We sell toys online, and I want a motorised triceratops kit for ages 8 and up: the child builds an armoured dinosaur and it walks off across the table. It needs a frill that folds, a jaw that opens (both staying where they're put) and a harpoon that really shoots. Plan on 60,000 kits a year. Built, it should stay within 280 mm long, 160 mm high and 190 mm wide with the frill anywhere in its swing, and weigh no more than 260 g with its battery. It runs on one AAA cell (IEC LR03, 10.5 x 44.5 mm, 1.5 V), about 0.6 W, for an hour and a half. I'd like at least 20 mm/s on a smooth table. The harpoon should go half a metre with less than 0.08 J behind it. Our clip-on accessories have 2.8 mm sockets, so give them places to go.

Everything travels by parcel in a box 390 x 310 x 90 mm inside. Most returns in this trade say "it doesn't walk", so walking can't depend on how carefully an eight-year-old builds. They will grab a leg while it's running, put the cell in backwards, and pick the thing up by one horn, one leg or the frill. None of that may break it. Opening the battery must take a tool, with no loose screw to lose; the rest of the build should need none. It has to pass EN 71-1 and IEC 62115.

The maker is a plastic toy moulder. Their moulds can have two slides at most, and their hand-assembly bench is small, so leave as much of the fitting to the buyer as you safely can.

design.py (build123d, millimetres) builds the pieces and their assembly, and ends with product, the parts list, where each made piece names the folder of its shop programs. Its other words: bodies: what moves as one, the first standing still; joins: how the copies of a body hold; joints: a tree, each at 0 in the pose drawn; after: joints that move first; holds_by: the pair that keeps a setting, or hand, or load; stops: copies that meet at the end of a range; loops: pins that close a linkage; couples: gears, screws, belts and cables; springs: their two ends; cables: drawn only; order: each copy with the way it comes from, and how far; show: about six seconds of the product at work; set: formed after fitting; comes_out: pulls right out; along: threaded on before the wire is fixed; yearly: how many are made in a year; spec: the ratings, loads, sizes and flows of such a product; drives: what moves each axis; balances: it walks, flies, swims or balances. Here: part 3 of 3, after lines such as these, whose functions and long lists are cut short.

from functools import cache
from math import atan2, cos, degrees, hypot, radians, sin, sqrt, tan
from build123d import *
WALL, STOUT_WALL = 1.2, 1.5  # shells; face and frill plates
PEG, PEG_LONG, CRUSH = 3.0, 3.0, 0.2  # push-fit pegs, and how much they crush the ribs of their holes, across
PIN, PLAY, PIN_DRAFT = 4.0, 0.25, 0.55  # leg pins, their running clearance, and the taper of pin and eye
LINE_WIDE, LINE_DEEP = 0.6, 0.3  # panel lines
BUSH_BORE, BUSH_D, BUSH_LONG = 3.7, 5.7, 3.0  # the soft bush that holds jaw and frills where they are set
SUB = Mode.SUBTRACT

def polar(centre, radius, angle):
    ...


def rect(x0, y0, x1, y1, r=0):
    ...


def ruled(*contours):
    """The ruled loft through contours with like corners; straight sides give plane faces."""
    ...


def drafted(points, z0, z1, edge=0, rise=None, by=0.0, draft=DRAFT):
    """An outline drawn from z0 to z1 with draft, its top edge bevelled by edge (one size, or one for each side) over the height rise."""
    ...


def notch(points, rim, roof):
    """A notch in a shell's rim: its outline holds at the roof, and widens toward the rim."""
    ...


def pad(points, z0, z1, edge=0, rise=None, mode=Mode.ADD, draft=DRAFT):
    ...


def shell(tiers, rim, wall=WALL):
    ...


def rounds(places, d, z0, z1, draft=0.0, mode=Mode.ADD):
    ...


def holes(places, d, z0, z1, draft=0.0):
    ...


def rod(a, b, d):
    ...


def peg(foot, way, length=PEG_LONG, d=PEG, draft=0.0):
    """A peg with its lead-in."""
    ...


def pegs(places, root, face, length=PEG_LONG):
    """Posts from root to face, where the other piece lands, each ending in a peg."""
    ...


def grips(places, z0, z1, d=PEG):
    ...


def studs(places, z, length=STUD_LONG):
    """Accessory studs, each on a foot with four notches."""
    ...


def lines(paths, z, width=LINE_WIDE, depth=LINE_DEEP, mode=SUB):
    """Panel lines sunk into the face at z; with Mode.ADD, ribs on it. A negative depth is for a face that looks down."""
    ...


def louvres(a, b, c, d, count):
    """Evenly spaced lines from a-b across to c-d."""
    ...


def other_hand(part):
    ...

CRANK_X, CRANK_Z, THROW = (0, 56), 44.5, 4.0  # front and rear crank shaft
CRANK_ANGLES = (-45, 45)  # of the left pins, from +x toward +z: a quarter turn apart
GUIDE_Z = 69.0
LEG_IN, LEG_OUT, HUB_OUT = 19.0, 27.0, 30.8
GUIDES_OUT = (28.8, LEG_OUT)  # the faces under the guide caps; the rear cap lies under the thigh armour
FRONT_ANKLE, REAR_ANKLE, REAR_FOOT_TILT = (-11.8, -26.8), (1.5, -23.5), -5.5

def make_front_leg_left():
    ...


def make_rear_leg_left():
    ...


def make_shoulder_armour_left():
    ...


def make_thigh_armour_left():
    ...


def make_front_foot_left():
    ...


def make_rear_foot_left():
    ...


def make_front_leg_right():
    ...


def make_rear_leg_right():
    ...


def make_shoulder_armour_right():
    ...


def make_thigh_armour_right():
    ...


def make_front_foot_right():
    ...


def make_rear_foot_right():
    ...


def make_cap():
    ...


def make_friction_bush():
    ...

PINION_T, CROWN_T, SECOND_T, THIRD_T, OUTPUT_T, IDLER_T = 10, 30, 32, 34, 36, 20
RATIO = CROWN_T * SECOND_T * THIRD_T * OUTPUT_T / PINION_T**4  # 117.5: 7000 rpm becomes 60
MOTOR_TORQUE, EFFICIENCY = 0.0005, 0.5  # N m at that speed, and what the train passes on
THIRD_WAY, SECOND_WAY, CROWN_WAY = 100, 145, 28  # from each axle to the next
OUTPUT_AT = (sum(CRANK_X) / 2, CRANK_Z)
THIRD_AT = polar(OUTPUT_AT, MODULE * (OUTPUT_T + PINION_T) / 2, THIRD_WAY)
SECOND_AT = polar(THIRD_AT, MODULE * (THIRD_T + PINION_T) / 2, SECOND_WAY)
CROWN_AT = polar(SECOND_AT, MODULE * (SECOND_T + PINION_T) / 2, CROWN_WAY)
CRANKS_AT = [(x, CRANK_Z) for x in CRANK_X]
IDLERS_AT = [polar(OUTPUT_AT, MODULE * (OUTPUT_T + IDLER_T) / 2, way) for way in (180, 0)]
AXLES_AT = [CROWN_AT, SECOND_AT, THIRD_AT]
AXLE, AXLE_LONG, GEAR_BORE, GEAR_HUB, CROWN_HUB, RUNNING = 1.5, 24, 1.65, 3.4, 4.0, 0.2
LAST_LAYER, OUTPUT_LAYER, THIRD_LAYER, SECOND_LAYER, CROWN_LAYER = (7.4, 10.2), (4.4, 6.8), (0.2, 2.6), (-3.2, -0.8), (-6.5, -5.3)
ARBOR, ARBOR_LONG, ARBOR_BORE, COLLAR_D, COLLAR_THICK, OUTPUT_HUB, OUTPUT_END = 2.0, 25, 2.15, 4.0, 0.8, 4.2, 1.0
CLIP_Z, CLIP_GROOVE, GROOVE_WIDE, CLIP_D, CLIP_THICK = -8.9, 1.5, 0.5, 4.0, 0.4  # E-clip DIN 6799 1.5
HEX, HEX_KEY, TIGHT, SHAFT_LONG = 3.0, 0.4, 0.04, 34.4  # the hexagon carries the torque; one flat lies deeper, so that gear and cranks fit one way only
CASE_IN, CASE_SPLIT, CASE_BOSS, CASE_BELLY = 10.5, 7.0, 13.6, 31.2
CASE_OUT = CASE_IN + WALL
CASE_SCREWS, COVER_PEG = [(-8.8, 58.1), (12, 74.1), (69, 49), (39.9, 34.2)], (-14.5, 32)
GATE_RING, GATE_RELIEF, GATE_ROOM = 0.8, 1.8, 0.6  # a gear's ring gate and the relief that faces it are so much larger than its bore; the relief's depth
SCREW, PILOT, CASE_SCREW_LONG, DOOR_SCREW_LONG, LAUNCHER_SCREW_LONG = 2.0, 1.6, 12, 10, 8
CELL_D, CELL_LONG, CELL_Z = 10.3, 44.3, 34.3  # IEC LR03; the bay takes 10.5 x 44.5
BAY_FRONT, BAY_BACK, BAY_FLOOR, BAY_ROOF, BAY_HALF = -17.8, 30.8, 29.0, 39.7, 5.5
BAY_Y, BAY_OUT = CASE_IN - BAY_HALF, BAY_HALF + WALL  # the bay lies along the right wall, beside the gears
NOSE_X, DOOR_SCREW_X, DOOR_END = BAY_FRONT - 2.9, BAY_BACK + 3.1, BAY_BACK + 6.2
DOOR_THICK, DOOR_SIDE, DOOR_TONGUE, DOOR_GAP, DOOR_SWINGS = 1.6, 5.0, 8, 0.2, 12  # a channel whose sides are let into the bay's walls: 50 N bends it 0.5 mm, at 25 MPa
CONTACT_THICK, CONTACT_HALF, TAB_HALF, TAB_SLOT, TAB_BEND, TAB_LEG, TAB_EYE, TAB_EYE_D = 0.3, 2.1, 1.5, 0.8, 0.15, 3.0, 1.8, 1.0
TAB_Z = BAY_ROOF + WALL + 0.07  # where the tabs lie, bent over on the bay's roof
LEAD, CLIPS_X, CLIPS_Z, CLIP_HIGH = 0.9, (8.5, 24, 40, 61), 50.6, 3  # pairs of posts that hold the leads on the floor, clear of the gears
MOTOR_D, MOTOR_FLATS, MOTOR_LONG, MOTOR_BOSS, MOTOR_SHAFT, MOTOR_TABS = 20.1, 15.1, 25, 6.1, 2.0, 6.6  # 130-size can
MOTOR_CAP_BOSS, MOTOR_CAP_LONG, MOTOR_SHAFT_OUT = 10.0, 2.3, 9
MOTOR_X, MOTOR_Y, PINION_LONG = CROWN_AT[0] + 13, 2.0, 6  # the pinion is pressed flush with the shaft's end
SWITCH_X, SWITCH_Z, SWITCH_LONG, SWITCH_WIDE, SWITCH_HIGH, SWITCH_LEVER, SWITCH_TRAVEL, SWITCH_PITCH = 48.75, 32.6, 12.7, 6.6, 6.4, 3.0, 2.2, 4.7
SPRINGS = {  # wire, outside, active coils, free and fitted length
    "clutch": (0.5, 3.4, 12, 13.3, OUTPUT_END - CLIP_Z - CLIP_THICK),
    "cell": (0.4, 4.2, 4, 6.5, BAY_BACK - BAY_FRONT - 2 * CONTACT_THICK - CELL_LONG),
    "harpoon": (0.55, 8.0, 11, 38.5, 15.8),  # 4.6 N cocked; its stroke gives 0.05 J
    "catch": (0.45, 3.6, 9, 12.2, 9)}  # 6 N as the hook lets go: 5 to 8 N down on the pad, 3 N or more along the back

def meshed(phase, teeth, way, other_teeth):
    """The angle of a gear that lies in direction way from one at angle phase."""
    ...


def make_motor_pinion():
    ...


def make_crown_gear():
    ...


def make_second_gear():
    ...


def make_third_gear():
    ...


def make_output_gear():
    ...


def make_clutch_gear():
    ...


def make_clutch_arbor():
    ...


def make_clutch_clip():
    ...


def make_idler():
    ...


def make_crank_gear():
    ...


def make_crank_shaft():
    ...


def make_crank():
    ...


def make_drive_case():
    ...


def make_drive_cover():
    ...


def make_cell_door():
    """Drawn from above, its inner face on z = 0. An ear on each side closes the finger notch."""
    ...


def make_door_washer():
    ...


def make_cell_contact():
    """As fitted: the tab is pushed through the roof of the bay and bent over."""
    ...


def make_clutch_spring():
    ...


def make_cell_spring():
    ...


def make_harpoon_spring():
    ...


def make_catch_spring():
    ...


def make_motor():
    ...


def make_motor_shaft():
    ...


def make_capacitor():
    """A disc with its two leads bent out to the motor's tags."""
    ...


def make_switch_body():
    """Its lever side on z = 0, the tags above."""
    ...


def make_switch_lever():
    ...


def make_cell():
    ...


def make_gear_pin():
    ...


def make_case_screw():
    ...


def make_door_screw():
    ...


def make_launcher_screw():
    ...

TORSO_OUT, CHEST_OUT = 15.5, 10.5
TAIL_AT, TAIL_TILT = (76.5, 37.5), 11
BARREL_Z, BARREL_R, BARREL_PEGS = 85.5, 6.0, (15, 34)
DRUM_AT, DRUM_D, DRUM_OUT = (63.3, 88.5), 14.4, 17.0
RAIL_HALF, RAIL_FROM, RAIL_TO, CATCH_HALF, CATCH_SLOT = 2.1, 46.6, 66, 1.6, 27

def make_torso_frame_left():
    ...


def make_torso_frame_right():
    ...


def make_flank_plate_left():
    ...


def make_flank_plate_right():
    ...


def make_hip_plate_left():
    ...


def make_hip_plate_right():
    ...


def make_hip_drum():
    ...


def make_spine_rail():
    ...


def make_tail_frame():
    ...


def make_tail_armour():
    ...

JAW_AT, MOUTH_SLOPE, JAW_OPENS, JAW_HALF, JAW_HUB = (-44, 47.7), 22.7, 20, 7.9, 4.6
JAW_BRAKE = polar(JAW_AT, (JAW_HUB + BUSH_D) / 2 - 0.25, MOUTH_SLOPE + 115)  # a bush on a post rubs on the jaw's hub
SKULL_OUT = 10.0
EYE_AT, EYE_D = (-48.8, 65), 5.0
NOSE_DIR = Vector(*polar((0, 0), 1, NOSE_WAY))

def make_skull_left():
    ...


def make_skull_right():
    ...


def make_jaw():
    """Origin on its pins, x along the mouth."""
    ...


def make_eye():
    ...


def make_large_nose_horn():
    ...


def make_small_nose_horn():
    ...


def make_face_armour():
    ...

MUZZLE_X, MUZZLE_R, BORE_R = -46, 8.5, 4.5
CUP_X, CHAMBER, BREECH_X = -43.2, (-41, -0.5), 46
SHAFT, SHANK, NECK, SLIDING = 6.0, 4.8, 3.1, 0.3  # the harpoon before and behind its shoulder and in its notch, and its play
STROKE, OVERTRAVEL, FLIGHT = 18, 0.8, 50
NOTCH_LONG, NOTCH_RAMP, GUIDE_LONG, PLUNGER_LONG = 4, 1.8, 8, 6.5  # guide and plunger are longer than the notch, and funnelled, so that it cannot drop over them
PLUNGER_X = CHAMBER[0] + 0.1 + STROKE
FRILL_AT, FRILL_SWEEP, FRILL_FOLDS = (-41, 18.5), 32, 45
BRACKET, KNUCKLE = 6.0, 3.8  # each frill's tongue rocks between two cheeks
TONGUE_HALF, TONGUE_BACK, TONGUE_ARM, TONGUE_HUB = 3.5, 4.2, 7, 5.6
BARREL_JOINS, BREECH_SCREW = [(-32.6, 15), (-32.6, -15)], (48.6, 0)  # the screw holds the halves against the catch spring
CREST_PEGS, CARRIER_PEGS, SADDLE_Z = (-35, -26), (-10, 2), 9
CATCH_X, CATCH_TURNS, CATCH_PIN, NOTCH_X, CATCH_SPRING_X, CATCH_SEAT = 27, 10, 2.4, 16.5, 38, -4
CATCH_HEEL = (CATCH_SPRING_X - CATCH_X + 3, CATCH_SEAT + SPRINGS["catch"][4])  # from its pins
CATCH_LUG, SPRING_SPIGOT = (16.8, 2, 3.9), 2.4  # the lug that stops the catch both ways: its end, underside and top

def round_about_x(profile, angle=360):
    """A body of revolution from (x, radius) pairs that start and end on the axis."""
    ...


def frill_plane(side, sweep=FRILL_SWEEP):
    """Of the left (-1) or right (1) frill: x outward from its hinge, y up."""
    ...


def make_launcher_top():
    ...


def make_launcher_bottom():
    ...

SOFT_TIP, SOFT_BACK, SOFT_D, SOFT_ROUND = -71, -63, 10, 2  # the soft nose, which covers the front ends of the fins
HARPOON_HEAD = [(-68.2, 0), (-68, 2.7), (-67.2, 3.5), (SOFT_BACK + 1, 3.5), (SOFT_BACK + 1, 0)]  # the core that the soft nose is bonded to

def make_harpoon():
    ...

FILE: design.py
def make_harpoon_nose():
    """Moulded onto the harpoon, round its head."""
    with BuildPart() as nose:
        add(rod((SOFT_TIP, 0, 0), (SOFT_BACK, 0, 0), SOFT_D))
        fillet(nose.edges().group_by(Axis.X)[0], SOFT_ROUND)
        add(round_about_x([(x, max(r - TIGHT / 2, 0)) for x, r in HARPOON_HEAD]), mode=SUB)  # it shrinks onto the core
    return nose.part


def make_plunger():
    """It stays in the barrel: the harpoon's shoulder pushes it back against the spring."""
    with BuildPart() as plunger:
        rounds([(0, 0)], 2 * BORE_R - 0.4, 0, PLUNGER_LONG, 0.6)
        holes([(0, 0)], SHANK + SLIDING + 0.15, PLUNGER_LONG, 0, 0.6)
        holes([(0, 0)], 6.6, PLUNGER_LONG, PLUNGER_LONG - 1.3, 30)
        pad(rect(BORE_R - GATE_ROOM - 0.1, -BORE_R, BORE_R, BORE_R), PLUNGER_LONG, 0, mode=SUB, draft=0)  # a flat keeps the gate off the bore
    return plunger.part


def make_catch():
    """From the side, origin on its pins: the hook in front, the thumb pad behind."""
    hook, tip, spring, under = NOTCH_X - CATCH_X, NECK / 2 + 0.05, CATCH_SPRING_X - CATCH_X, CATCH_HEEL[1]
    heel, (lug, low, high) = CATCH_HEEL[0], CATCH_LUG
    outline = [(hook - 0.15, tip), (hook, SHANK / 2), (hook, 3), (-2.6, 3), (-2.2, -1), (-1.4, -2), (1.8, -2), (5.5, under), (heel - 0.6, under), (heel - 0.4, low), (lug, low), (lug, high), (heel + 1, high), (heel, under + 1),
               (heel, 14), (spring + 4.4, 15), (spring + 4.2, 19.8), (3, 19.8), (2.5, 7), (-1, 5.4), (hook - 3.2, 5.2), (hook - 3.2, 2.9), (hook - 1.3, tip)]
    with BuildPart() as catch:
        for way in 1, -1:
            pad(outline, 0, way * CATCH_HALF, draft=0)
            add(peg((0, 0, 0), (0, 0, way), 4, CATCH_PIN))
            pad(rect(5, 7, spring + 1, 12.5, 1), way * (CATCH_HALF + 0.1), way * 0.7, mode=SUB, draft=5)
        add(peg((spring, under, 0), (0, -1, 0), 2, SPRING_SPIGOT))
    return catch.part


CREST_RIM, CREST_TOP = BRACKET + 0.2, 17.3
CREST_TIERS = [([(-49, -3.5), (-41, -6), (-30, -7.5), (-19, -6.5), (-19, 6.5), (-30, 7.5), (-41, 6), (-49, 3.5)], CREST_TOP, [2, 2, 2, 2, 2, 2, 2, 11], 7.4),
               ([(-42, -8.5), (-39, -12), (-29, -11.5), (-24, -7), (-24, 7), (-29, 11.5), (-39, 12), (-42, 8.5)], 12.5, 1.6, 2.6)]


def muzzle_notch():
    return notch(rect(-53, -7.3, -39.6, 7.3), CREST_RIM - 0.1, MUZZLE_R + 0.4)


def make_crest_plate():
    with BuildPart() as crest:
        shell(CREST_TIERS, CREST_RIM)
        add(muzzle_notch(), mode=SUB)
        lines(louvres((-35, -3.5), (-35, 3.5), (-25, -3.5), (-25, 3.5), 4), CREST_TOP, 1.4, 0.9, Mode.ADD)
        pegs([(x, 0) for x in CREST_PEGS], CREST_TOP - 1, SADDLE_Z)
    return crest.part


# ---------------------------------------------------------------- blade horns
BLADE_MID, BLADE_HALF, BLADE_PEGS, COVER_PEGS = 25.5, 1.5, [(-10, 99.5), (1, 99.5)], [(-46, 109), (-19, 104.5)]
CARRIER_RIM, CARRIER_ARM, CARRIER_TOP = 1.5, 11.3, 17
CARRIER_TIERS = [(rect(-16.5, -9.5, 8.5, 9.5), CARRIER_TOP - 1.5, [2, 1.5, 2, 5], 5), (rect(-13, BLADE_HALF - BLADE_MID - 0.2, 5, BLADE_MID - BLADE_HALF + 0.2), CARRIER_TOP, [0, 1, 0, 1], 1)]


def carrier_notches():
    """Under both arms, and over the barrel."""
    arms = [notch(rect(-13.1, side * 10.1, 5.1, side * 30), CARRIER_RIM - 0.1, CARRIER_ARM) for side in (1, -1)]
    return [*arms, notch(rect(-18, -BARREL_R - 0.1, 10, BARREL_R + 0.1), CARRIER_RIM - 0.1, BARREL_R + 0.3)]


def make_horn_carrier():
    reach = BLADE_MID - BLADE_HALF
    with BuildPart() as carrier:
        shell(CARRIER_TIERS, CARRIER_RIM)
        add(carrier_notches(), mode=SUB)
        for side in 1, -1:
            add([peg((x, side * (reach - 0.5), z - BARREL_Z), (0, side, 0), 2 * BLADE_HALF + 0.3, PIN) for x, z in BLADE_PEGS])
        lines(louvres((-9, -7), (-9, 7), (1, -7), (1, 7), 5), CARRIER_TOP)
        pegs([(x, 0) for x in CARRIER_PEGS], CARRIER_TOP - 1, SADDLE_Z)
    return carrier.part


BLADE_OUTLINE = [(-74.8, 113, 1.2), (-70.3, 106.4), (-32, 98.2), (-10, 95.3), (2, 95), (6, 99.5), (2.5, 103.5), (-29.5, 111.5)]
BLADE_CHEVRONS = [(-41.6, 106.2), (-37.6, 104.2), (-33, 103.5), (-28.4, 102.8)]


@cache
def make_blade_horn_left():
    inside, outside = BLADE_MID - BLADE_HALF, BLADE_MID + BLADE_HALF
    with BuildPart() as blade:
        for face in inside, outside:
            pad(BLADE_OUTLINE, BLADE_MID, face, [2, 1.6, 1.2, 0.5, 0.5, 0.5, 0.5, 0.5], 1)
        tip = [(-68.5, 112), (-65, 107.3)]
        lines([tip, [(-64.5, 110.8), (-54, 110)], [(-63, 109.2), (-56, 108.4)], [(-62.5, 107.6), (-52.5, 105.7), (-50, 106.2), (-42, 105.3), (-38, 103), (-24.5, 101)], [(-50, 108.2), (-43, 108.4)],
               *[[(x, y), (x + 1.2, y + 1.7), (x + 3.4, y + 2.4)] for x, y in BLADE_CHEVRONS]], inside, depth=-LINE_DEEP)
        lines([tip, [(-64, 110), (-61, 109.6)]], outside)
        grips(BLADE_PEGS, inside, outside, PIN)
        grips(COVER_PEGS, inside + 0.9, outside)
    return blade.part


def make_blade_horn_right():
    return other_hand(make_blade_horn_left())


COVER_RIM, COVER_FACE = BLADE_MID + BLADE_HALF, 30.2
HORN_COVER_TIERS = [([(-60.3, 113.8), (-59, 110), (-56, 106.3), (-53, 105.8), (-51.2, 104.6), (-33, 101.4), (-14, 99), (1.5, 93.3), (8, 99.5), (3, 104.5), (-29.5, 112.8), (-45, 113.4)], COVER_FACE, [0.6, 0.6, 2, 2, 2, 2, 1, 1, 1, 2.6, 2.6, 2.6], 1.6)]


@cache
def make_horn_cover_left():
    with BuildPart() as cover:
        shell(HORN_COVER_TIERS, COVER_RIM)
        lines([[(-46.5, 110.6), (-43.5, 106.5)], [(-12, 104), (0, 98.5)]], COVER_FACE, 0.8)
        pegs(COVER_PEGS, COVER_FACE - 1, COVER_RIM, 2)
    return cover.part


def make_horn_cover_right():
    return other_hand(make_horn_cover_left())


# ---------------------------------------------------------------- frill: x outward from the hinge, y up, z forward
PLATE_BACK, PLATE_FACE, MIDDLE_FACE, VENT_DEEP = 1.0, 4.0, 7.0, 0.6
UPPER_PEGS, MIDDLE_PEGS, LOWER_PEGS = [(21.5, 105), (31, 109)], [(11, 91.5), (24.5, 91.5)], [(13, 76), (20, 68)]
UPPER_TIERS = [([(13.7, 101.5), (16.5, 109), (10, 129), (22.5, 143), (24.5, 142), (22, 133.5), (29, 128.5), (40, 133.5), (41.5, 132), (35, 120), (40.5, 113), (41, 108), (17, 98)], PLATE_FACE, 0.4, 0.6)]
MIDDLE_TIERS = [([(-1.3, 94.5), (15, 101.5), (61.5, 119), (63.5, 114), (49, 103.5), (46, 88), (61, 79), (61, 75.3), (28, 79.5), (8.5, 81), (-1.3, 81)], MIDDLE_FACE, [0.4, 1.8, 0.4, 0.4, 0.4, 0.4, 0.4, 0.4, 0.4, 0.4, 0.4], 1)]
LOWER_TIERS = [([(2.4, 80.8), (2.4, 77.8), (14, 66.5), (14, 61), (17.5, 57), (16.5, 55.5), (25, 41), (28, 42), (28, 50.5), (39, 50.5), (42.5, 53.5), (40, 62.5), (35, 67), (34.5, 73.5), (26, 83.5), (6, 83.5), (5, 80.8)], PLATE_FACE, 0.4, 0.6)]


def ridge(base, crest, z0, z1):
    """A faceted ridge from its foot to its crest, corner by corner."""
    add(ruled([(x, y, z0 - 0.5) for x, y in base], [(x, y, z0) for x, y in base], [(x, y, z1) for x, y in crest]))


def vent(corners, z, count):
    """A sunk panel with louvres in it."""
    pad(corners, z + 0.1, z - VENT_DEEP, mode=SUB, draft=10)
    lines(louvres(*corners[:2], corners[3], corners[2], count + 2)[1:-1], z - VENT_DEEP, 0.8, VENT_DEEP - 0.05, Mode.ADD)


@cache
def make_upper_frill_left():
    with BuildPart() as plate:
        shell(UPPER_TIERS, PLATE_BACK, wall=STOUT_WALL)
        ridge([(11.3, 129), (13.5, 126), (21.2, 133.6), (23.7, 141.6), (22.6, 142.2)], [(13.6, 129), (14.2, 128.4), (18.2, 134), (23, 141), (22.7, 141.2)], PLATE_FACE, PLATE_FACE + 1)
        ridge([(19, 121.5), (25.5, 116.5), (34.3, 120.3), (40.7, 131.8), (39.8, 132.7), (29, 127.7)], [(21, 121.3), (25.5, 118), (30.5, 122.5), (39.6, 131.3), (39.4, 131.6), (29.5, 126)], PLATE_FACE, PLATE_FACE + 1.1)
        vent([(17.2, 127.6), (19.5, 130.4), (25, 126.6), (21.6, 123.8)], PLATE_FACE, 3)
        vent([(29, 116), (31.3, 117.8), (35, 112.6), (29.6, 109.8)], PLATE_FACE, 3)
        studs([(23.5, 119.5)], PLATE_FACE + 0.6)
        pegs(UPPER_PEGS, PLATE_FACE - 1, PLATE_BACK)
    return plate.part


@cache
def make_middle_frill_left():
    with BuildPart() as plate:
        shell(MIDDLE_TIERS, PLATE_FACE, wall=STOUT_WALL)
        ridge([(-0.7, 94), (-0.7, 81.6), (8.5, 81.6), (28, 80.1), (60.4, 76), (60.4, 78.6), (45.5, 87.3), (39, 86.5), (27.5, 86.5), (30, 96), (48.5, 103.9), (62.7, 114.2), (61.2, 116.8), (15.5, 99.6)],
              [(0.3, 93), (0.3, 82.2), (8.5, 82.2), (28, 80.8), (59.8, 76.8), (59.8, 77.8), (45, 84.6), (39, 84), (24.5, 84), (27.5, 97.5), (47, 106), (61.5, 114.8), (60.8, 115.8), (16, 98.2)], MIDDLE_FACE, MIDDLE_FACE + 1.2)
        pad([(29.5, 99.8), (30.3, 102.6), (56, 113.2), (56.3, 112.6)], MIDDLE_FACE + 1.3, MIDDLE_FACE + 0.7, mode=SUB, draft=10)
        vent([(31, 88), (38.2, 87.4), (40.5, 98.8), (32.5, 95.6)], MIDDLE_FACE, 4)
        rounds([(7.5, 87)], 3, MIDDLE_FACE + 1, MIDDLE_FACE + 1.7, 15)
        lines([[(1, 92.6), (3.4, 91.1)]], MIDDLE_FACE + 1.2)
        studs([(8, 93.8)], MIDDLE_FACE + 1)
        pegs(MIDDLE_PEGS, MIDDLE_FACE - 1, PLATE_BACK)
    return plate.part


@cache
def make_lower_frill_left():
    with BuildPart() as plate:
        shell(LOWER_TIERS, PLATE_BACK, wall=STOUT_WALL)
        pad(rect(0, BARREL_Z - BRACKET - 0.3, KNUCKLE + 0.4, BARREL_Z), PLATE_BACK - 0.1, PLATE_FACE - 0.7, mode=SUB)  # for the lower cheek
        pad([(3.4, 80.2), (3.4, 78), (14.7, 66.8), (14.7, 61.3), (25.3, 51.2), (38.7, 51.2), (41.7, 53.7), (39.4, 62.1), (22.5, 78.8)], PLATE_FACE - 0.5, PLATE_FACE + 1.3, [0.4, 0.4, 0.4, 0.4, 0.8, 1.2, 1.2, 0.5, 0.3], 1)
        face = PLATE_FACE + 1.3
        lines([[(15.5, 78.6), (25, 70), (23.3, 61.5), (32, 52.2)], [(12.5, 75), (21.3, 66.5), (21, 63)], [(28.2, 70.3), (39, 59.5), (39.5, 55.3), (37.8, 53.3), (33.3, 53.3), (25.5, 61.5), (26.8, 68.8)]], face, 0.7, 0.4)
        lines(louvres((28.3, 67.6), (37.7, 58.2), (27.2, 62.3), (34.2, 55), 4), face)
        lines([[(26.4, 49.6), (26.4, 42.8)]], PLATE_FACE)
        studs([(10, 76.8)], face)
        pegs(LOWER_PEGS, PLATE_FACE - 1, PLATE_BACK)
    return plate.part


SUPPORT_OUTLINE = [(KNUCKLE + 0.4, 79.5), (19.5, 63.5), (23.3, 66), (23.3, 79), (30.5, 100), (35, 108), (32.5, 112.6), (18, 108), (18, 100), (12, 96.5), (KNUCKLE + 0.4, 95)]
SUPPORT_BACK, TONGUE_FRONT = PLATE_BACK - PEG_LONG, [(-2.6, 0), (-TONGUE_ARM - 0.05, -2.2)]


@cache
def make_frill_support_left():
    low, high = BARREL_Z - TONGUE_HALF, BARREL_Z + TONGUE_HALF
    tongue = [(-TONGUE_ARM, -TONGUE_BACK), (TONGUE_ARM + 1, -TONGUE_BACK), (22, SUPPORT_BACK + 0.1), (22, PLATE_BACK), (0, PLATE_BACK), *TONGUE_FRONT]
    reach = rect(-TONGUE_ARM - 1, low, 23, high)
    with BuildPart() as support:
        add([ruled(*[[(x, y, z) for x, z in tongue] for y in (low - 1, high + 1)]), rod((0, low - 1, 0), (0, high + 1, 0), TONGUE_HUB)])
        add(drafted(reach, 0, 3) + drafted(reach, 0, -5), mode=Mode.INTERSECT)
        for face in PLATE_BACK, SUPPORT_BACK:
            pad(SUPPORT_OUTLINE, 0, face)
        add([peg((0, BARREL_Z, 0), (0, -1, 0), BRACKET, PIN), peg((0, BARREL_Z, 0), (0, 1, 0), BRACKET + BUSH_LONG + 0.3, PIN)])
        grips(UPPER_PEGS + MIDDLE_PEGS + LOWER_PEGS, PLATE_BACK, SUPPORT_BACK)
    return support.part


def make_upper_frill_right():
    return other_hand(make_upper_frill_left())


def make_middle_frill_right():
    return other_hand(make_middle_frill_left())


def make_lower_frill_right():
    return other_hand(make_lower_frill_left())


def make_frill_support_right():
    return other_hand(make_frill_support_left())


# ---------------------------------------------------------------- places
SIDE = Location(Plane.XZ)  # from a side drawing into the robot
SIDES = {"left": 1, "right": -1}  # which way is outward in such a drawing
LEG_NAMES = {(0, 1): "front left", (0, -1): "front right", (1, 1): "rear left", (1, -1): "rear right"}


def at(xy, z=0.0, turn=0.0, side=1):
    """A place in the side drawing; side -1 turns the piece over to the right."""
    return SIDE * Location((*xy, side * z), (0, 0, turn)) * Rotation(0 if side > 0 else 180, 0, 0)


def crank_angle(axle, side):
    return CRANK_ANGLES[axle] + (0 if side > 0 else 180)


def crank_pin(axle, side):
    return polar(CRANKS_AT[axle], THROW, crank_angle(axle, side))


def leg_lean(axle, side):
    x, z = crank_pin(axle, side)
    return degrees(atan2(x - CRANK_X[axle], GUIDE_Z - z))


def leg(axle, side):
    return at(crank_pin(axle, side), turn=leg_lean(axle, side))


def ankle(axle, side):
    return leg(axle, side) * (Location(REAR_ANKLE, REAR_FOOT_TILT) if axle else Location(FRONT_ANKLE))


def along_x(x, y, z):
    return Location(Plane((x, y, z), x_dir=(0, 1, 0), z_dir=(1, 0, 0)))


OUTPUT_ANGLE = CRANK_ANGLES[0]
IDLER_ANGLES = [meshed(OUTPUT_ANGLE, OUTPUT_T, way, IDLER_T) for way in (180, 0)]

THIRD_ANGLE = meshed(OUTPUT_ANGLE, OUTPUT_T, THIRD_WAY, PINION_T)
SECOND_ANGLE = meshed(THIRD_ANGLE, THIRD_T, SECOND_WAY, PINION_T)
CROWN_ANGLE = meshed(SECOND_ANGLE, SECOND_T, CROWN_WAY, PINION_T)
MOTOR_ANGLE = (CROWN_ANGLE * CROWN_T + 180) / PINION_T
MOTOR = Location(Plane((MOTOR_X, MOTOR_Y, CROWN_AT[1]), x_dir=(0, 0, 1), z_dir=(-1, 0, 0)))
PINION = along_x(MOTOR_X - MOTOR_SHAFT_OUT, MOTOR_Y, CROWN_AT[1]) * Rotation(0, 0, MOTOR_ANGLE)
BARREL = Location((0, 0, BARREL_Z))
TAIL = Location((TAIL_AT[0], 0, TAIL_AT[1]), (0, TAIL_TILT, 0))
FRILLS = {"left": frill_plane(-1).location, "right": frill_plane(1).location}
HARPOON_SPRING_X = PLUNGER_X + PLUNGER_LONG

if __name__ == "__main__":
    cap, crank, crank_gear, crank_shaft, idler = make_cap(), make_crank(), make_crank_gear(), make_crank_shaft(), make_idler()
    gear_pin, contact, case_screw, drum, eye = make_gear_pin(), make_cell_contact(), make_case_screw(), make_hip_drum(), make_eye()
    bush = make_friction_bush()
    assembly = Compound(children=[
        SIDE * make_torso_frame_left(),  # Torso frame left-1
        SIDE * make_torso_frame_right(),  # Torso frame right-1
        SIDE * make_flank_plate_left(),  # Flank plate left-1
        SIDE * make_flank_plate_right(),  # Flank plate right-1
        SIDE * make_hip_plate_left(),  # Hip plate left-1
        SIDE * make_hip_plate_right(),  # Hip plate right-1
        *[at(DRUM_AT, side=side) * drum for side in (1, -1)],  # Hip drum
        SIDE * make_spine_rail(),  # Spine rail-1
        TAIL * make_tail_frame(),  # Tail frame-1
        TAIL * make_tail_armour(),  # Tail armour-1
        SIDE * make_skull_left(),  # Skull left-1
        SIDE * make_skull_right(),  # Skull right-1
        at(JAW_AT, turn=MOUTH_SLOPE) * make_jaw(),  # Jaw-1
        SIDE * make_face_armour(),  # Face armour-1
        *[at(EYE_AT, SKULL_OUT, side=side) * eye for side in (1, -1)],  # Eye
        SIDE * make_large_nose_horn(),  # Large nose horn-1
        SIDE * make_small_nose_horn(),  # Small nose horn-1
        BARREL * make_launcher_bottom(),  # Launcher bottom-1
        BARREL * make_launcher_top(),  # Launcher top-1
        Location((*BREECH_SCREW, BARREL_Z - PEG_LONG), (180, 0, 0)) * make_launcher_screw(),  # Launcher screw-1
        BARREL * make_harpoon(),  # Harpoon-1
        BARREL * make_harpoon_nose(),  # Harpoon nose-1
        along_x(PLUNGER_X, 0, BARREL_Z) * make_plunger(),  # Plunger-1
        along_x(HARPOON_SPRING_X, 0, BARREL_Z) * make_harpoon_spring(),  # Harpoon spring-1
        at((CATCH_X, BARREL_Z)) * make_catch(),  # Catch-1
        Location((CATCH_SPRING_X, 0, BARREL_Z + CATCH_SEAT)) * make_catch_spring(),  # Catch spring-1
        BARREL * make_crest_plate(),  # Crest plate-1
        BARREL * make_horn_carrier(),  # Horn carrier-1
        SIDE * make_blade_horn_left(),  # Blade horn left-1
        SIDE * make_blade_horn_right(),  # Blade horn right-1
        SIDE * make_horn_cover_left(),  # Horn cover left-1
        SIDE * make_horn_cover_right(),  # Horn cover right-1
        FRILLS["left"] * make_frill_support_left(),  # Frill support left-1
        FRILLS["left"] * make_upper_frill_left(),  # Upper frill left-1
        FRILLS["left"] * make_middle_frill_left(),  # Middle frill left-1
        FRILLS["left"] * make_lower_frill_left(),  # Lower frill left-1
        FRILLS["right"] * make_frill_support_right(),  # Frill support right-1
        FRILLS["right"] * make_upper_frill_right(),  # Upper frill right-1
        FRILLS["right"] * make_middle_frill_right(),  # Middle frill right-1
        FRILLS["right"] * make_lower_frill_right(),  # Lower frill right-1
        *[Location((FRILL_AT[0], -side * FRILL_AT[1], BARREL_Z + BRACKET + BUSH_LONG), (180, 0, 0)) * bush for side in (1, -1)],  # Friction bush
        at(JAW_BRAKE, JAW_HALF + RUNNING) * Rotation(180, 0, 0) * bush,  # Friction bush-3
        leg(0, 1) * make_front_leg_left(),  # Front leg left-1
        leg(0, -1) * make_front_leg_right(),  # Front leg right-1
        leg(1, 1) * make_rear_leg_left(),  # Rear leg left-1
        leg(1, -1) * make_rear_leg_right(),  # Rear leg right-1
        leg(0, 1) * make_shoulder_armour_left(),  # Shoulder armour left-1
        leg(0, -1) * make_shoulder_armour_right(),  # Shoulder armour right-1
        leg(1, 1) * make_thigh_armour_left(),  # Thigh armour left-1
        leg(1, -1) * make_thigh_armour_right(),  # Thigh armour right-1
        ankle(0, 1) * make_front_foot_left(),  # Front foot left-1
        ankle(0, -1) * make_front_foot_right(),  # Front foot right-1
        ankle(1, 1) * make_rear_foot_left(),  # Rear foot left-1
        ankle(1, -1) * make_rear_foot_right(),  # Rear foot right-1
        *[at(crank_pin(axle, side), HUB_OUT + PLAY, side=side) * cap for axle, side in LEG_NAMES],  # Cap
        *[ankle(axle, side) * Location((0, 0, side * LEG_IN), (180 * (side > 0), 0, 0)) * cap for axle, side in LEG_NAMES],  # Cap
        *[at((CRANK_X[axle], GUIDE_Z), GUIDES_OUT[axle] + PLAY, side=side) * cap for axle, side in LEG_NAMES],  # Cap
        SIDE * make_drive_case(),  # Drive case-1
        SIDE * make_drive_cover(),  # Drive cover-1
        *[at(place, CASE_OUT) * case_screw for place in CASE_SCREWS],  # Case screw
        *[at(place, -AXLE_LONG / 2) * gear_pin for place in AXLES_AT],  # Gear pin
        MOTOR * make_motor(),  # Motor-1
        MOTOR * make_motor_shaft(),  # Motor shaft-1
        MOTOR * Location((0, 0, -MOTOR_LONG - MOTOR_CAP_LONG - 2.05)) * make_capacitor(),  # Capacitor-1
        PINION * make_motor_pinion(),  # Motor pinion-1
        at(CROWN_AT, turn=CROWN_ANGLE) * make_crown_gear(),  # Crown gear-1
        at(SECOND_AT, turn=SECOND_ANGLE) * make_second_gear(),  # Second gear-1
        at(THIRD_AT, turn=THIRD_ANGLE) * make_third_gear(),  # Third gear-1
        at(OUTPUT_AT, turn=OUTPUT_ANGLE) * make_output_gear(),  # Output gear-1
        at(OUTPUT_AT, turn=OUTPUT_ANGLE) * make_clutch_gear(),  # Clutch gear-1
        at(OUTPUT_AT, CLIP_Z + CLIP_THICK) * make_clutch_spring(),  # Clutch spring-1
        at(OUTPUT_AT) * make_clutch_arbor(),  # Clutch arbor-1
        at(OUTPUT_AT, CLIP_Z) * make_clutch_clip(),  # Clutch clip-1
        *[at(place, turn=angle) * idler for place, angle in zip(IDLERS_AT, IDLER_ANGLES)],  # Idler
        *[at(place, turn=angle) * crank_gear for place, angle in zip(CRANKS_AT, CRANK_ANGLES)],  # Crank gear
        *[at(place, -SHAFT_LONG / 2, angle) * crank_shaft for place, angle in zip(CRANKS_AT, CRANK_ANGLES)],  # Crank shaft
        *[at(CRANKS_AT[axle], turn=crank_angle(axle, side), side=side) * crank for axle, side in LEG_NAMES],  # Crank
        *[along_x(x, BAY_Y, CELL_Z) * contact for x in (BAY_FRONT, BAY_BACK - CONTACT_THICK)],  # Cell contact
        along_x(BAY_FRONT + CONTACT_THICK, BAY_Y, CELL_Z) * make_cell_spring(),  # Cell spring-1
        along_x(BAY_BACK - CONTACT_THICK - CELL_LONG, BAY_Y, CELL_Z) * make_cell(),  # Cell-1
        Location((0, BAY_Y, BAY_FLOOR)) * make_cell_door(),  # Cell door-1
        Location((DOOR_SCREW_X, BAY_Y, BAY_FLOOR - DOOR_THICK), (180, 0, 0)) * make_door_screw(),  # Door screw-1
        Location((DOOR_SCREW_X, BAY_Y, BAY_FLOOR + 0.1)) * make_door_washer(),  # Door washer-1
        Location((SWITCH_X, 0, SWITCH_Z)) * make_switch_body(),  # Switch body-1
        Location((SWITCH_X + SWITCH_TRAVEL / 2, 0, SWITCH_Z)) * make_switch_lever(),  # Switch lever-1
    ])

LIME, BLACK, DARK, GREY, SILVER, TEAL, WHITE = (f"#{code} plastic" for code in ("b4d84a", "353538", "505054", "8a8c8c", "b2b4b6", "22b0b0", "eeeeea"))
ACETAL, NYLON = "acetal (POM)", "PA6"
MOTOR_NAME, SWITCH_NAME = "small brushed DC motor 130, 1.5 V, 8500 rpm, knurled 2 mm shaft", "slide switch SPDT 2 A 125 V, 12.7 x 6.6, 2.2 mm travel"
LEFT, UP, DOWN, FORWARD = [0, -1, 0], [0, 0, 1], [0, 0, -1], [-1, 0, 0]
NOSE = [NOSE_DIR.X, 0, NOSE_DIR.Y]


def made(names, finish, material="ABS", paired=False):
    names = [f"{name} {side}" for name in names for side in SIDES] if paired else names
    return {name: {"folder": name.lower().replace(" ", "_"), "material": material, "finish": finish} for name in names}


def spot(xy, y=0.0):
    return [xy[0], y, xy[1]]


def outward(side):
    return [0, -side, 0]


def put(copies, way=None, travel=30, **more):
    return {"put": [copies] if isinstance(copies, str) else copies, **({"from": way, "travel": travel} if way else {}), **more}


def leg_copies(k):
    """Frame, armour, foot and ankle cap."""
    end, hand = list(LEG_NAMES.values())[k].split()
    return [f"{end.title()} leg {hand}-1", f"{'Shoulder' if end == 'front' else 'Thigh'} armour {hand}-1", f"{end.title()} foot {hand}-1", f"Cap-{k + 5}"]


def frill_copies(hand):
    return [f"{name} {hand}-1" for name in ("Frill support", "Upper frill", "Lower frill", "Middle frill")]


def hinge(name, on, moves, place, axis, **more):
    return {"name": name, "type": "hinge", "on": on, "moves": moves, "at": place, "axis": axis, **more}


def lead(*points):
    return {"d": LEAD, "through": [["frame", list(p)] for p in points]}


def clipped(layer, *clips):
    """A lead's way through these clips, so many leads up from the floor."""
    way = -1 if clips[0] > clips[-1] else 1
    return [(CLIPS_X[k] + way * step, CASE_IN - 0.6 - layer * LEAD, CLIPS_Z) for k in clips for step in (-1.5, 1.5)]


MOTOR_TAG_X, SWITCH_TAG_Z = MOTOR_X + MOTOR_LONG + 2.2, SWITCH_Z + SWITCH_HIGH + 1.8
MINUS_TAB, PLUS_TAB = [(x + TAB_BEND + TAB_EYE, BAY_Y, TAB_Z + CONTACT_THICK) for x in (BAY_FRONT + CONTACT_THICK, BAY_BACK)]
LEGS = [(k, axle, side, name) for k, ((axle, side), name) in enumerate(LEG_NAMES.items())]

product = {
    "name": "Walking armoured triceratops kit",
    "yearly": 60000,
    "pieces": {
        **made(["Torso frame", "Skull", "Front leg", "Rear leg", "Frill support"], BLACK, paired=True),
        **made(["Flank plate", "Hip plate", "Shoulder armour", "Thigh armour", "Horn cover", "Upper frill", "Middle frill", "Lower frill"], LIME, paired=True),
        **made(["Face armour", "Crest plate", "Tail armour"], LIME),
        **made(["Front foot", "Rear foot"], SILVER, paired=True),
        **made(["Blade horn"], GREY, paired=True),
        **made(["Launcher top", "Launcher bottom", "Spine rail", "Hip drum"], GREY),
        **made(["Large nose horn", "Small nose horn"], GREY, "TPE"),
        **made(["Harpoon"], SILVER),
        **made(["Tail frame", "Jaw", "Horn carrier", "Drive case", "Drive cover", "Cell door"], DARK),
        **made(["Eye"], "#1fa83c plastic", "PS"),
        **made(["Cap", "Harpoon nose"], TEAL, "TPE"),
        **made(["Friction bush"], BLACK, "TPE"),
        **made(["Catch", "Plunger"], GREY, ACETAL),
        **made(["Crank"], BLACK, ACETAL),
        **made(["Motor pinion", "Second gear", "Output gear", "Idler"], WHITE, ACETAL),
        **made(["Crown gear", "Third gear", "Clutch gear", "Crank gear"], WHITE, NYLON),
        **made(["Crank shaft", "Clutch arbor"], "steel", "cold-heading steel C10C"),
        "Cell contact": {"folder": "cell_contact", "material": "steel DC01", "finish": "nickel", "set": True},
        **made(["Clutch spring", "Harpoon spring", "Catch spring"], "steel", "spring steel"),
        **made(["Cell spring"], "nickel", "spring steel"),
        "Motor": {"bought": MOTOR_NAME, "material": "steel", "finish": "zinc steel", "grams": 16.6},
        "Motor shaft": {"bought": MOTOR_NAME, "material": "steel", "finish": "steel", "grams": 0.27},
        "Switch body": {"bought": SWITCH_NAME, "material": "zinc steel", "finish": "zinc steel", "grams": 1.2},
        "Switch lever": {"bought": SWITCH_NAME, "material": "pom", "finish": "black plastic", "grams": 0.08},
        "Capacitor": {"bought": "ceramic disc capacitor 100 nF 50 V", "material": "ceramic", "finish": "orange paint", "grams": 0.1},
        "Cell": {"bought": "CELL AAA"},
        "Gear pin": {"bought": f"ISO2338 {AXLE}x{AXLE_LONG}"},
        "Case screw": {"bought": f"TAPPING 2x{CASE_SCREW_LONG}"},
        "Door screw": {"bought": f"TAPPING 2x{DOOR_SCREW_LONG}"},
        "Door washer": {"bought": "retaining washer for a 2 mm screw, 1.6 x 3.8 x 1, nylon", "material": "PA6", "finish": "white plastic", "grams": 0.01},
        "Launcher screw": {"bought": f"TAPPING 2x{LAUNCHER_SCREW_LONG}"},
        "Clutch clip": {"bought": f"DIN6799 {CLIP_GROOVE}"},
    },
    "bodies": {
        "frame": ["Torso frame right-1"],
        "rotor": ["Motor shaft-1", "Motor pinion-1"],
        "crown gear": ["Crown gear-1"], "second gear": ["Second gear-1"], "third gear": ["Third gear-1"],
        "output": ["Output gear-1", "Clutch gear-1", "Clutch arbor-1", "Clutch clip-1", "Clutch spring-1"],  # one body until a leg is held: then the dogs ride over
        "front idler": ["Idler-1"], "rear idler": ["Idler-2"],
        "front crank": ["Crank shaft-1", "Crank gear-1", "Crank-1", "Crank-2", "Cap-1", "Cap-2"],
        "rear crank": ["Crank shaft-2", "Crank gear-2", "Crank-3", "Crank-4", "Cap-3", "Cap-4"],
        **{f"{name} leg": leg_copies(k) for k, _, _, name in LEGS},
        **{f"{hand} frill": frill_copies(hand) for hand in SIDES},
        "jaw": ["Jaw-1"], "plunger": ["Plunger-1"], "harpoon": ["Harpoon-1", "Harpoon nose-1"], "catch": ["Catch-1"], "switch lever": ["Switch lever-1"],
    },
    "joins": [
        *[[a, b, "press"] for a, b in [
            ("Torso frame left-1", "Torso frame right-1"), ("Drive case-1", "Torso frame right-1"), ("Drive cover-1", "Torso frame left-1"),
            ("Skull left-1", "Skull right-1"), ("Face armour-1", "Skull left-1"), ("Large nose horn-1", "Skull left-1"), ("Small nose horn-1", "Skull left-1"),
            ("Launcher top-1", "Launcher bottom-1"), ("Crest plate-1", "Launcher top-1"), ("Tail armour-1", "Tail frame-1"), ("Motor pinion-1", "Motor shaft-1"),
            ("Horn carrier-1", "Launcher top-1"),  # pressed in wet with solvent cement
            ("Harpoon nose-1", "Harpoon-1"),  # moulded on
            ("Friction bush-1", "Launcher top-1"), ("Friction bush-2", "Launcher top-1"), ("Friction bush-3", "Skull left-1"),
            *[(f"Gear pin-{k + 1}", "Drive case-1") for k in range(len(AXLES_AT))],
            *[(f"Crank gear-{k}", f"Crank shaft-{k}") for k in (1, 2)],
            *[pair for k, axle, _, _ in LEGS for frame, armour, sole, nut in [leg_copies(k)]
              for pair in ((f"Crank-{k + 1}", f"Crank shaft-{axle + 1}"), (f"Cap-{k + 1}", f"Crank-{k + 1}"), (armour, frame), (sole, frame), (nut, sole))],
            *[(copy, f"Torso frame {hand}-1") for k, hand in enumerate(SIDES, 1)
              for copy in (f"Flank plate {hand}-1", f"Hip plate {hand}-1", f"Hip drum-{k}", f"Skull {hand}-1", f"Cap-{k + 8}", f"Cap-{k + 10}", "Launcher bottom-1", "Spine rail-1")],
            *[pair for k, hand in enumerate(SIDES, 1) for pair in ((f"Eye-{k}", f"Skull {hand}-1"), (f"Blade horn {hand}-1", "Horn carrier-1"), (f"Horn cover {hand}-1", f"Blade horn {hand}-1"))],
            *[(plate, frill_copies(hand)[0]) for hand in SIDES for plate in frill_copies(hand)[1:]]]],
        *[[f"Cell contact-{k}", "Drive case-1", "stake"] for k in (1, 2)],  # their tabs are bent over
        ["Cell spring-1", "Cell contact-1", "solder"], ["Capacitor-1", "Motor-1", "solder"],
    ],
    "joints": [
        hinge("walk", "frame", "output", spot(OUTPUT_AT, -LAST_LAYER[0]), LEFT),
        hinge("third gear", "frame", "third gear", spot(THIRD_AT), LEFT),
        hinge("second gear", "frame", "second gear", spot(SECOND_AT), LEFT),
        hinge("crown gear", "frame", "crown gear", spot(CROWN_AT), LEFT),
        hinge("rotor", "frame", "rotor", [MOTOR_X, MOTOR_Y, CROWN_AT[1]], [1, 0, 0]),
        *[hinge(f"{end} idler", "frame", f"{end} idler", spot(place, -LAST_LAYER[0] - 1), LEFT) for end, place in zip(("front", "rear"), IDLERS_AT)],
        *[hinge(f"{end} crank", "frame", f"{end} crank", spot(place), LEFT) for end, place in zip(("front", "rear"), CRANKS_AT)],
        *[hinge(f"{name} leg", f"{name.split()[0]} crank", f"{name} leg", spot(crank_pin(axle, side), -side * LEG_OUT), LEFT) for _, axle, side, name in LEGS],
        *[hinge(f"{hand} frill", "frame", f"{hand} frill", [FRILL_AT[0], -side * FRILL_AT[1], BARREL_Z], [0, 0, -side], range=[0, FRILL_FOLDS], holds_by=[frill_copies(hand)[0], f"Friction bush-{k}"]) for k, (hand, side) in enumerate(SIDES.items(), 1)],
        hinge("jaw", "frame", "jaw", spot(JAW_AT), LEFT, range=[0, JAW_OPENS], holds_by=["Jaw-1", "Friction bush-3"]),
        hinge("catch", "frame", "catch", [CATCH_X, 0, BARREL_Z], [0, 1, 0], range=[0, CATCH_TURNS]),
        {"name": "plunger", "type": "slide", "on": "frame", "moves": "plunger", "at": [PLUNGER_X, 0, BARREL_Z], "axis": FORWARD, "range": [-OVERTRAVEL, STROKE], "after": {"catch": CATCH_TURNS}, "holds_by": ["Catch-1", "Harpoon-1"]},
        # The harpoon flies about 0.65 m; its slide ends where it has left the muzzle
        {"name": "harpoon", "type": "slide", "on": "plunger", "moves": "harpoon", "at": [PLUNGER_X, 0, BARREL_Z], "axis": FORWARD, "range": [0, FLIGHT], "after": {"catch": CATCH_TURNS, "plunger": STROKE}, "comes_out": True},
        {"name": "switch", "type": "slide", "on": "frame", "moves": "switch lever", "at": [SWITCH_X, 0, SWITCH_Z], "axis": FORWARD, "range": [0, SWITCH_TRAVEL]},  # drawn off; forward it bridges the front and middle tags
    ],
    "loops": [{"between": [f"{name} leg", "frame"], "type": "slot", "at": [CRANK_X[axle], -side * LEG_OUT, GUIDE_Z], "axis": LEFT, "along": spot(polar((0, 0), 1, 90 + leg_lean(axle, side)))} for _, axle, side, name in LEGS],
    "couples": [
        {"follows": "third gear", "drive": "walk", "ratio": -OUTPUT_T / PINION_T, "between": ["Third gear-1", "Output gear-1"]},
        {"follows": "second gear", "drive": "third gear", "ratio": -THIRD_T / PINION_T, "between": ["Second gear-1", "Third gear-1"]},
        {"follows": "crown gear", "drive": "second gear", "ratio": -SECOND_T / PINION_T, "between": ["Crown gear-1", "Second gear-1"]},
        {"follows": "rotor", "drive": "crown gear", "ratio": CROWN_T / PINION_T, "between": ["Motor pinion-1", "Crown gear-1"]},
        *[couple for k, end in enumerate(("front", "rear"), 1) for couple in (
            {"follows": f"{end} idler", "drive": "walk", "ratio": -OUTPUT_T / IDLER_T, "between": [f"Idler-{k}", "Clutch gear-1"]},
            {"follows": f"{end} crank", "drive": f"{end} idler", "ratio": -IDLER_T / OUTPUT_T, "between": [f"Crank gear-{k}", f"Idler-{k}"]})],
    ],
    "drives": [{"joint": "walk", "by": ["Motor-1", "Motor shaft-1"], "rated": round(MOTOR_TORQUE * RATIO * EFFICIENCY, 3), "peak": 0.06, "speed": 360}],  # the clutch sets the peak
    "stops": [
        *[{"joint": f"{hand} frill", "at": end, "between": [frill_copies(hand)[0], "Launcher top-1"]} for hand in SIDES for end in (0, FRILL_FOLDS)],
        *[{"joint": "jaw", "at": end, "between": ["Jaw-1", "Skull left-1"]} for end in (0, JAW_OPENS)],
        {"joint": "plunger", "at": -OVERTRAVEL, "between": ["Harpoon-1", "Launcher bottom-1"]},
        {"joint": "plunger", "at": STROKE, "between": ["Plunger-1", "Launcher bottom-1"]},
        {"joint": "harpoon", "at": 0, "between": ["Harpoon-1", "Plunger-1"]},
        {"joint": "catch", "at": 0, "between": ["Catch-1", "Launcher top-1"]},
        {"joint": "catch", "at": CATCH_TURNS, "between": ["Catch-1", "Launcher bottom-1"]},
    ],
    "springs": [
        {"copy": "Harpoon spring-1", "from": ["frame", [CHAMBER[1] - 0.1, 0, BARREL_Z]], "to": ["plunger", [HARPOON_SPRING_X, 0, BARREL_Z]]},
        {"copy": "Catch spring-1", "from": ["frame", [CATCH_SPRING_X, 0, BARREL_Z + CATCH_SEAT]], "to": ["catch", [CATCH_SPRING_X, 0, BARREL_Z + CATCH_SEAT + SPRINGS["catch"][4]]]},
        {"copy": "Clutch spring-1", "from": ["output", spot(OUTPUT_AT, -CLIP_Z - CLIP_THICK)], "to": ["output", spot(OUTPUT_AT, -OUTPUT_END)]},
    ],
    # One rail: the AAA cell, 1.5 V; 0.3 to 0.5 A walking, 0.9 A with the clutch slipping, 1.6 A for a moment at the start. The red lead runs from
    # the plus contact to the front tag of the 2 A slide switch, which is the only stop; the yellow one from its middle tag to the motor; the black one
    # from the motor to the minus contact. 100 nF bridges the motor. As in all such one-cell toys there is no fuse: the clutch slips before the motor stalls.
    "cables": [
        {**lead(PLUS_TAB, (34, 6, 43.5), (35.5, 7.8, 48.5), *clipped(1, 2), (44.8, 7, 48.7), (45.5, 3, 44), (SWITCH_X - SWITCH_PITCH, 0, SWITCH_TAG_Z)), "finish": "red plastic"},
        {**lead((SWITCH_X, 0, SWITCH_TAG_Z), (48, 3, 44.5), (48.2, 6, 48.5), (50.5, 8.5, 51.2), (55, 9, 51.2), *clipped(1, 3), (65.5, 7.5, 53), (66.8, 4, 57), (MOTOR_TAG_X, MOTOR_Y, CROWN_AT[1] - MOTOR_TABS)), "finish": "yellow plastic"},
        {**lead((MOTOR_TAG_X, MOTOR_Y, CROWN_AT[1] + MOTOR_TABS), (68.3, 6, 69), (68.3, 8.5, 60), (66, 9.6, 52.6), *clipped(0, 3, 2, 1, 0), (-4, 9, 50), (-10, 6.5, 46), (-14, 5, 43), MINUS_TAB), "finish": "black plastic"},
    ],
    "order": [
        {"group": "minus contact", "steps": [put("Cell contact-1"), put("Cell spring-1", [1, 0, 0], 10)]},
        {"group": "motor", "steps": [put(["Motor-1", "Motor shaft-1"]), put("Motor pinion-1", FORWARD, 12), put("Capacitor-1", [1, 0, 0], 8)]},
        {"group": "clutch", "steps": [
            put("Clutch arbor-1"), *[put(f"{name}-1", outward(-1)) for name in ("Clutch gear", "Output gear", "Clutch spring")], put("Clutch clip-1", FORWARD, 6)]},
        # Each shaft is pressed to the floor of its right crank, then through the gear until the crank meets the hub; the left crank goes on until it bottoms
        *[{"group": f"shaft {k}", "steps": [put(f"Crank-{2 * k}"), put(f"Crank shaft-{k}", LEFT, 10)]} for k in (1, 2)],
        # Teeth, bearings and the clutch's dogs get silicone grease. The crank gears drop over the fixture's two setting pins, and the idlers then lock the timing
        {"group": "drive", "steps": [
            put("Drive case-1"), put("@minus contact", DOWN, 20), put("Cell contact-2", DOWN, 20), put(["Switch body-1", "Switch lever-1"], LEFT, 20),
            put([f"Gear pin-{k + 1}" for k in range(len(AXLES_AT))], LEFT), put("Crown gear-1", LEFT), put("@motor", LEFT), put("Second gear-1", LEFT), put("Third gear-1", LEFT),
            put("@clutch", LEFT), put(["Crank gear-1", "Crank gear-2"], LEFT), put(["Idler-1", "Idler-2"], LEFT),
            put("Drive cover-1", LEFT), put([f"Case screw-{k + 1}" for k in range(len(CASE_SCREWS))], LEFT, 15),
            put("@shaft 1", outward(-1), 35), put("@shaft 2", outward(-1), 35), put(["Crank-1", "Crank-3"], LEFT, 15),
            put("Cell-1", DOWN, 20), put("Door washer-1", DOWN, 5),  # the washer comes on the screw's tip, behind the door; they are listed singly
            put("Cell door-1", turn={"at": [BAY_FRONT, BAY_Y, BAY_FLOOR], "axis": [0, 1, 0], "angle": DOOR_SWINGS}, path=[spot(polar((0, 0), 1.8, -DOOR_SWINGS)), [0, 0, -10]]), put("Door screw-1", DOWN, 12)]},
        # The launcher is closed unloaded: the plunger lies at the front of its stroke, and the catch tips on its free spring. Both are drawn cocked
        {"group": "launcher", "steps": [
            put("Launcher bottom-1"), put("Plunger-1", UP, 15), put("Harpoon spring-1", UP, 15), put("Catch spring-1", UP, 15), put("Catch-1", UP, 20),
            put([frill_copies(hand)[0] for hand in SIDES], UP, 35), put("Launcher top-1", UP), put("Launcher screw-1", DOWN, 10), put(["Friction bush-1", "Friction bush-2"], UP, 10),
            put("Horn carrier-1", UP)]},  # cemented
        {"group": "left skull", "steps": [put("Skull left-1"), put("Friction bush-3", outward(-1), 15), put(["Large nose horn-1", "Small nose horn-1"], outward(-1), 10)]},
        {"group": "head", "steps": [
            put("Skull right-1"), put("Jaw-1", LEFT), put("@left skull", LEFT), put("Face armour-1", NOSE, 55), put("Eye-1", LEFT, 15), put("Eye-2", outward(-1), 15)]},
        {"group": "tail", "steps": [put("Tail frame-1"), put("Tail armour-1", spot(polar((0, 0), 1, 90 - TAIL_TILT)), 45)]},
        {"group": "harpoon", "steps": [put("Harpoon-1"), put("Harpoon nose-1", FORWARD, 10)]},  # moulded on, so it comes as one piece
        *[{"group": f"{name} leg", "steps": [put(frame), put(sole, outward(side)), put(nut, outward(-side), 15)]} for k, _, side, name in LEGS for frame, _, sole, nut in [leg_copies(k)]],
        put("Torso frame right-1"), put("@drive", LEFT, 60), put("@head", LEFT, 40), put("@launcher", path=[[0, -CHEST_OUT, 0], [0, 0, 55]]),
        put("Spine rail-1", LEFT, 20), put("@tail", LEFT, 40), put("Torso frame left-1", LEFT, 50),
        *[put(copy, outward(side), 20) for k, (hand, side) in enumerate(SIDES.items(), 1) for copy in (f"Hip plate {hand}-1", f"Hip drum-{k}", f"Flank plate {hand}-1")],
        *[step for k, _, side, name in LEGS for step in (put(f"@{name} leg", outward(side), 35), put([f"Cap-{k + 1}", f"Cap-{k + 9}"], outward(side), 12), put(leg_copies(k)[1], outward(side), 20))],
        put("Crest plate-1", UP),
        *[put(f"{name} {hand}-1", path=[[0, -side * out, 0], [0, 0, 45]]) for hand, side in SIDES.items() for name, out in (("Blade horn", 3.1), ("Horn cover", 2.1))],
        *[put(plate, list(frill_plane(-side).z_dir * side), 60) for hand, side in SIDES.items() for plate in frill_copies(hand)[1:]],
        put("@harpoon", FORWARD, 75),  # through the muzzle; its coned tail tips the catch, whose hook drops into the notch
    ],
    "balances": True,
    "show": [
        {"move": {"switch": SWITCH_TRAVEL}, "seconds": 0.3},
        {"move": {"walk": 1080}, "seconds": 3, "steady": True},
        {"move": {"left frill": FRILL_FOLDS, "right frill": FRILL_FOLDS, "jaw": JAW_OPENS}, "seconds": 1.2},
        {"move": {"walk": 1440}, "seconds": 1, "steady": True},
        {"move": {"catch": CATCH_TURNS}, "seconds": 0.3},
        {"move": {"plunger": STROKE}, "seconds": 0.15},
        {"move": {"harpoon": FLIGHT}, "seconds": 0.25},
    ],
    "spec": {"grams": 200, "volts": 1.5, "watts": 0.6, "run_hours": 1.5},
}
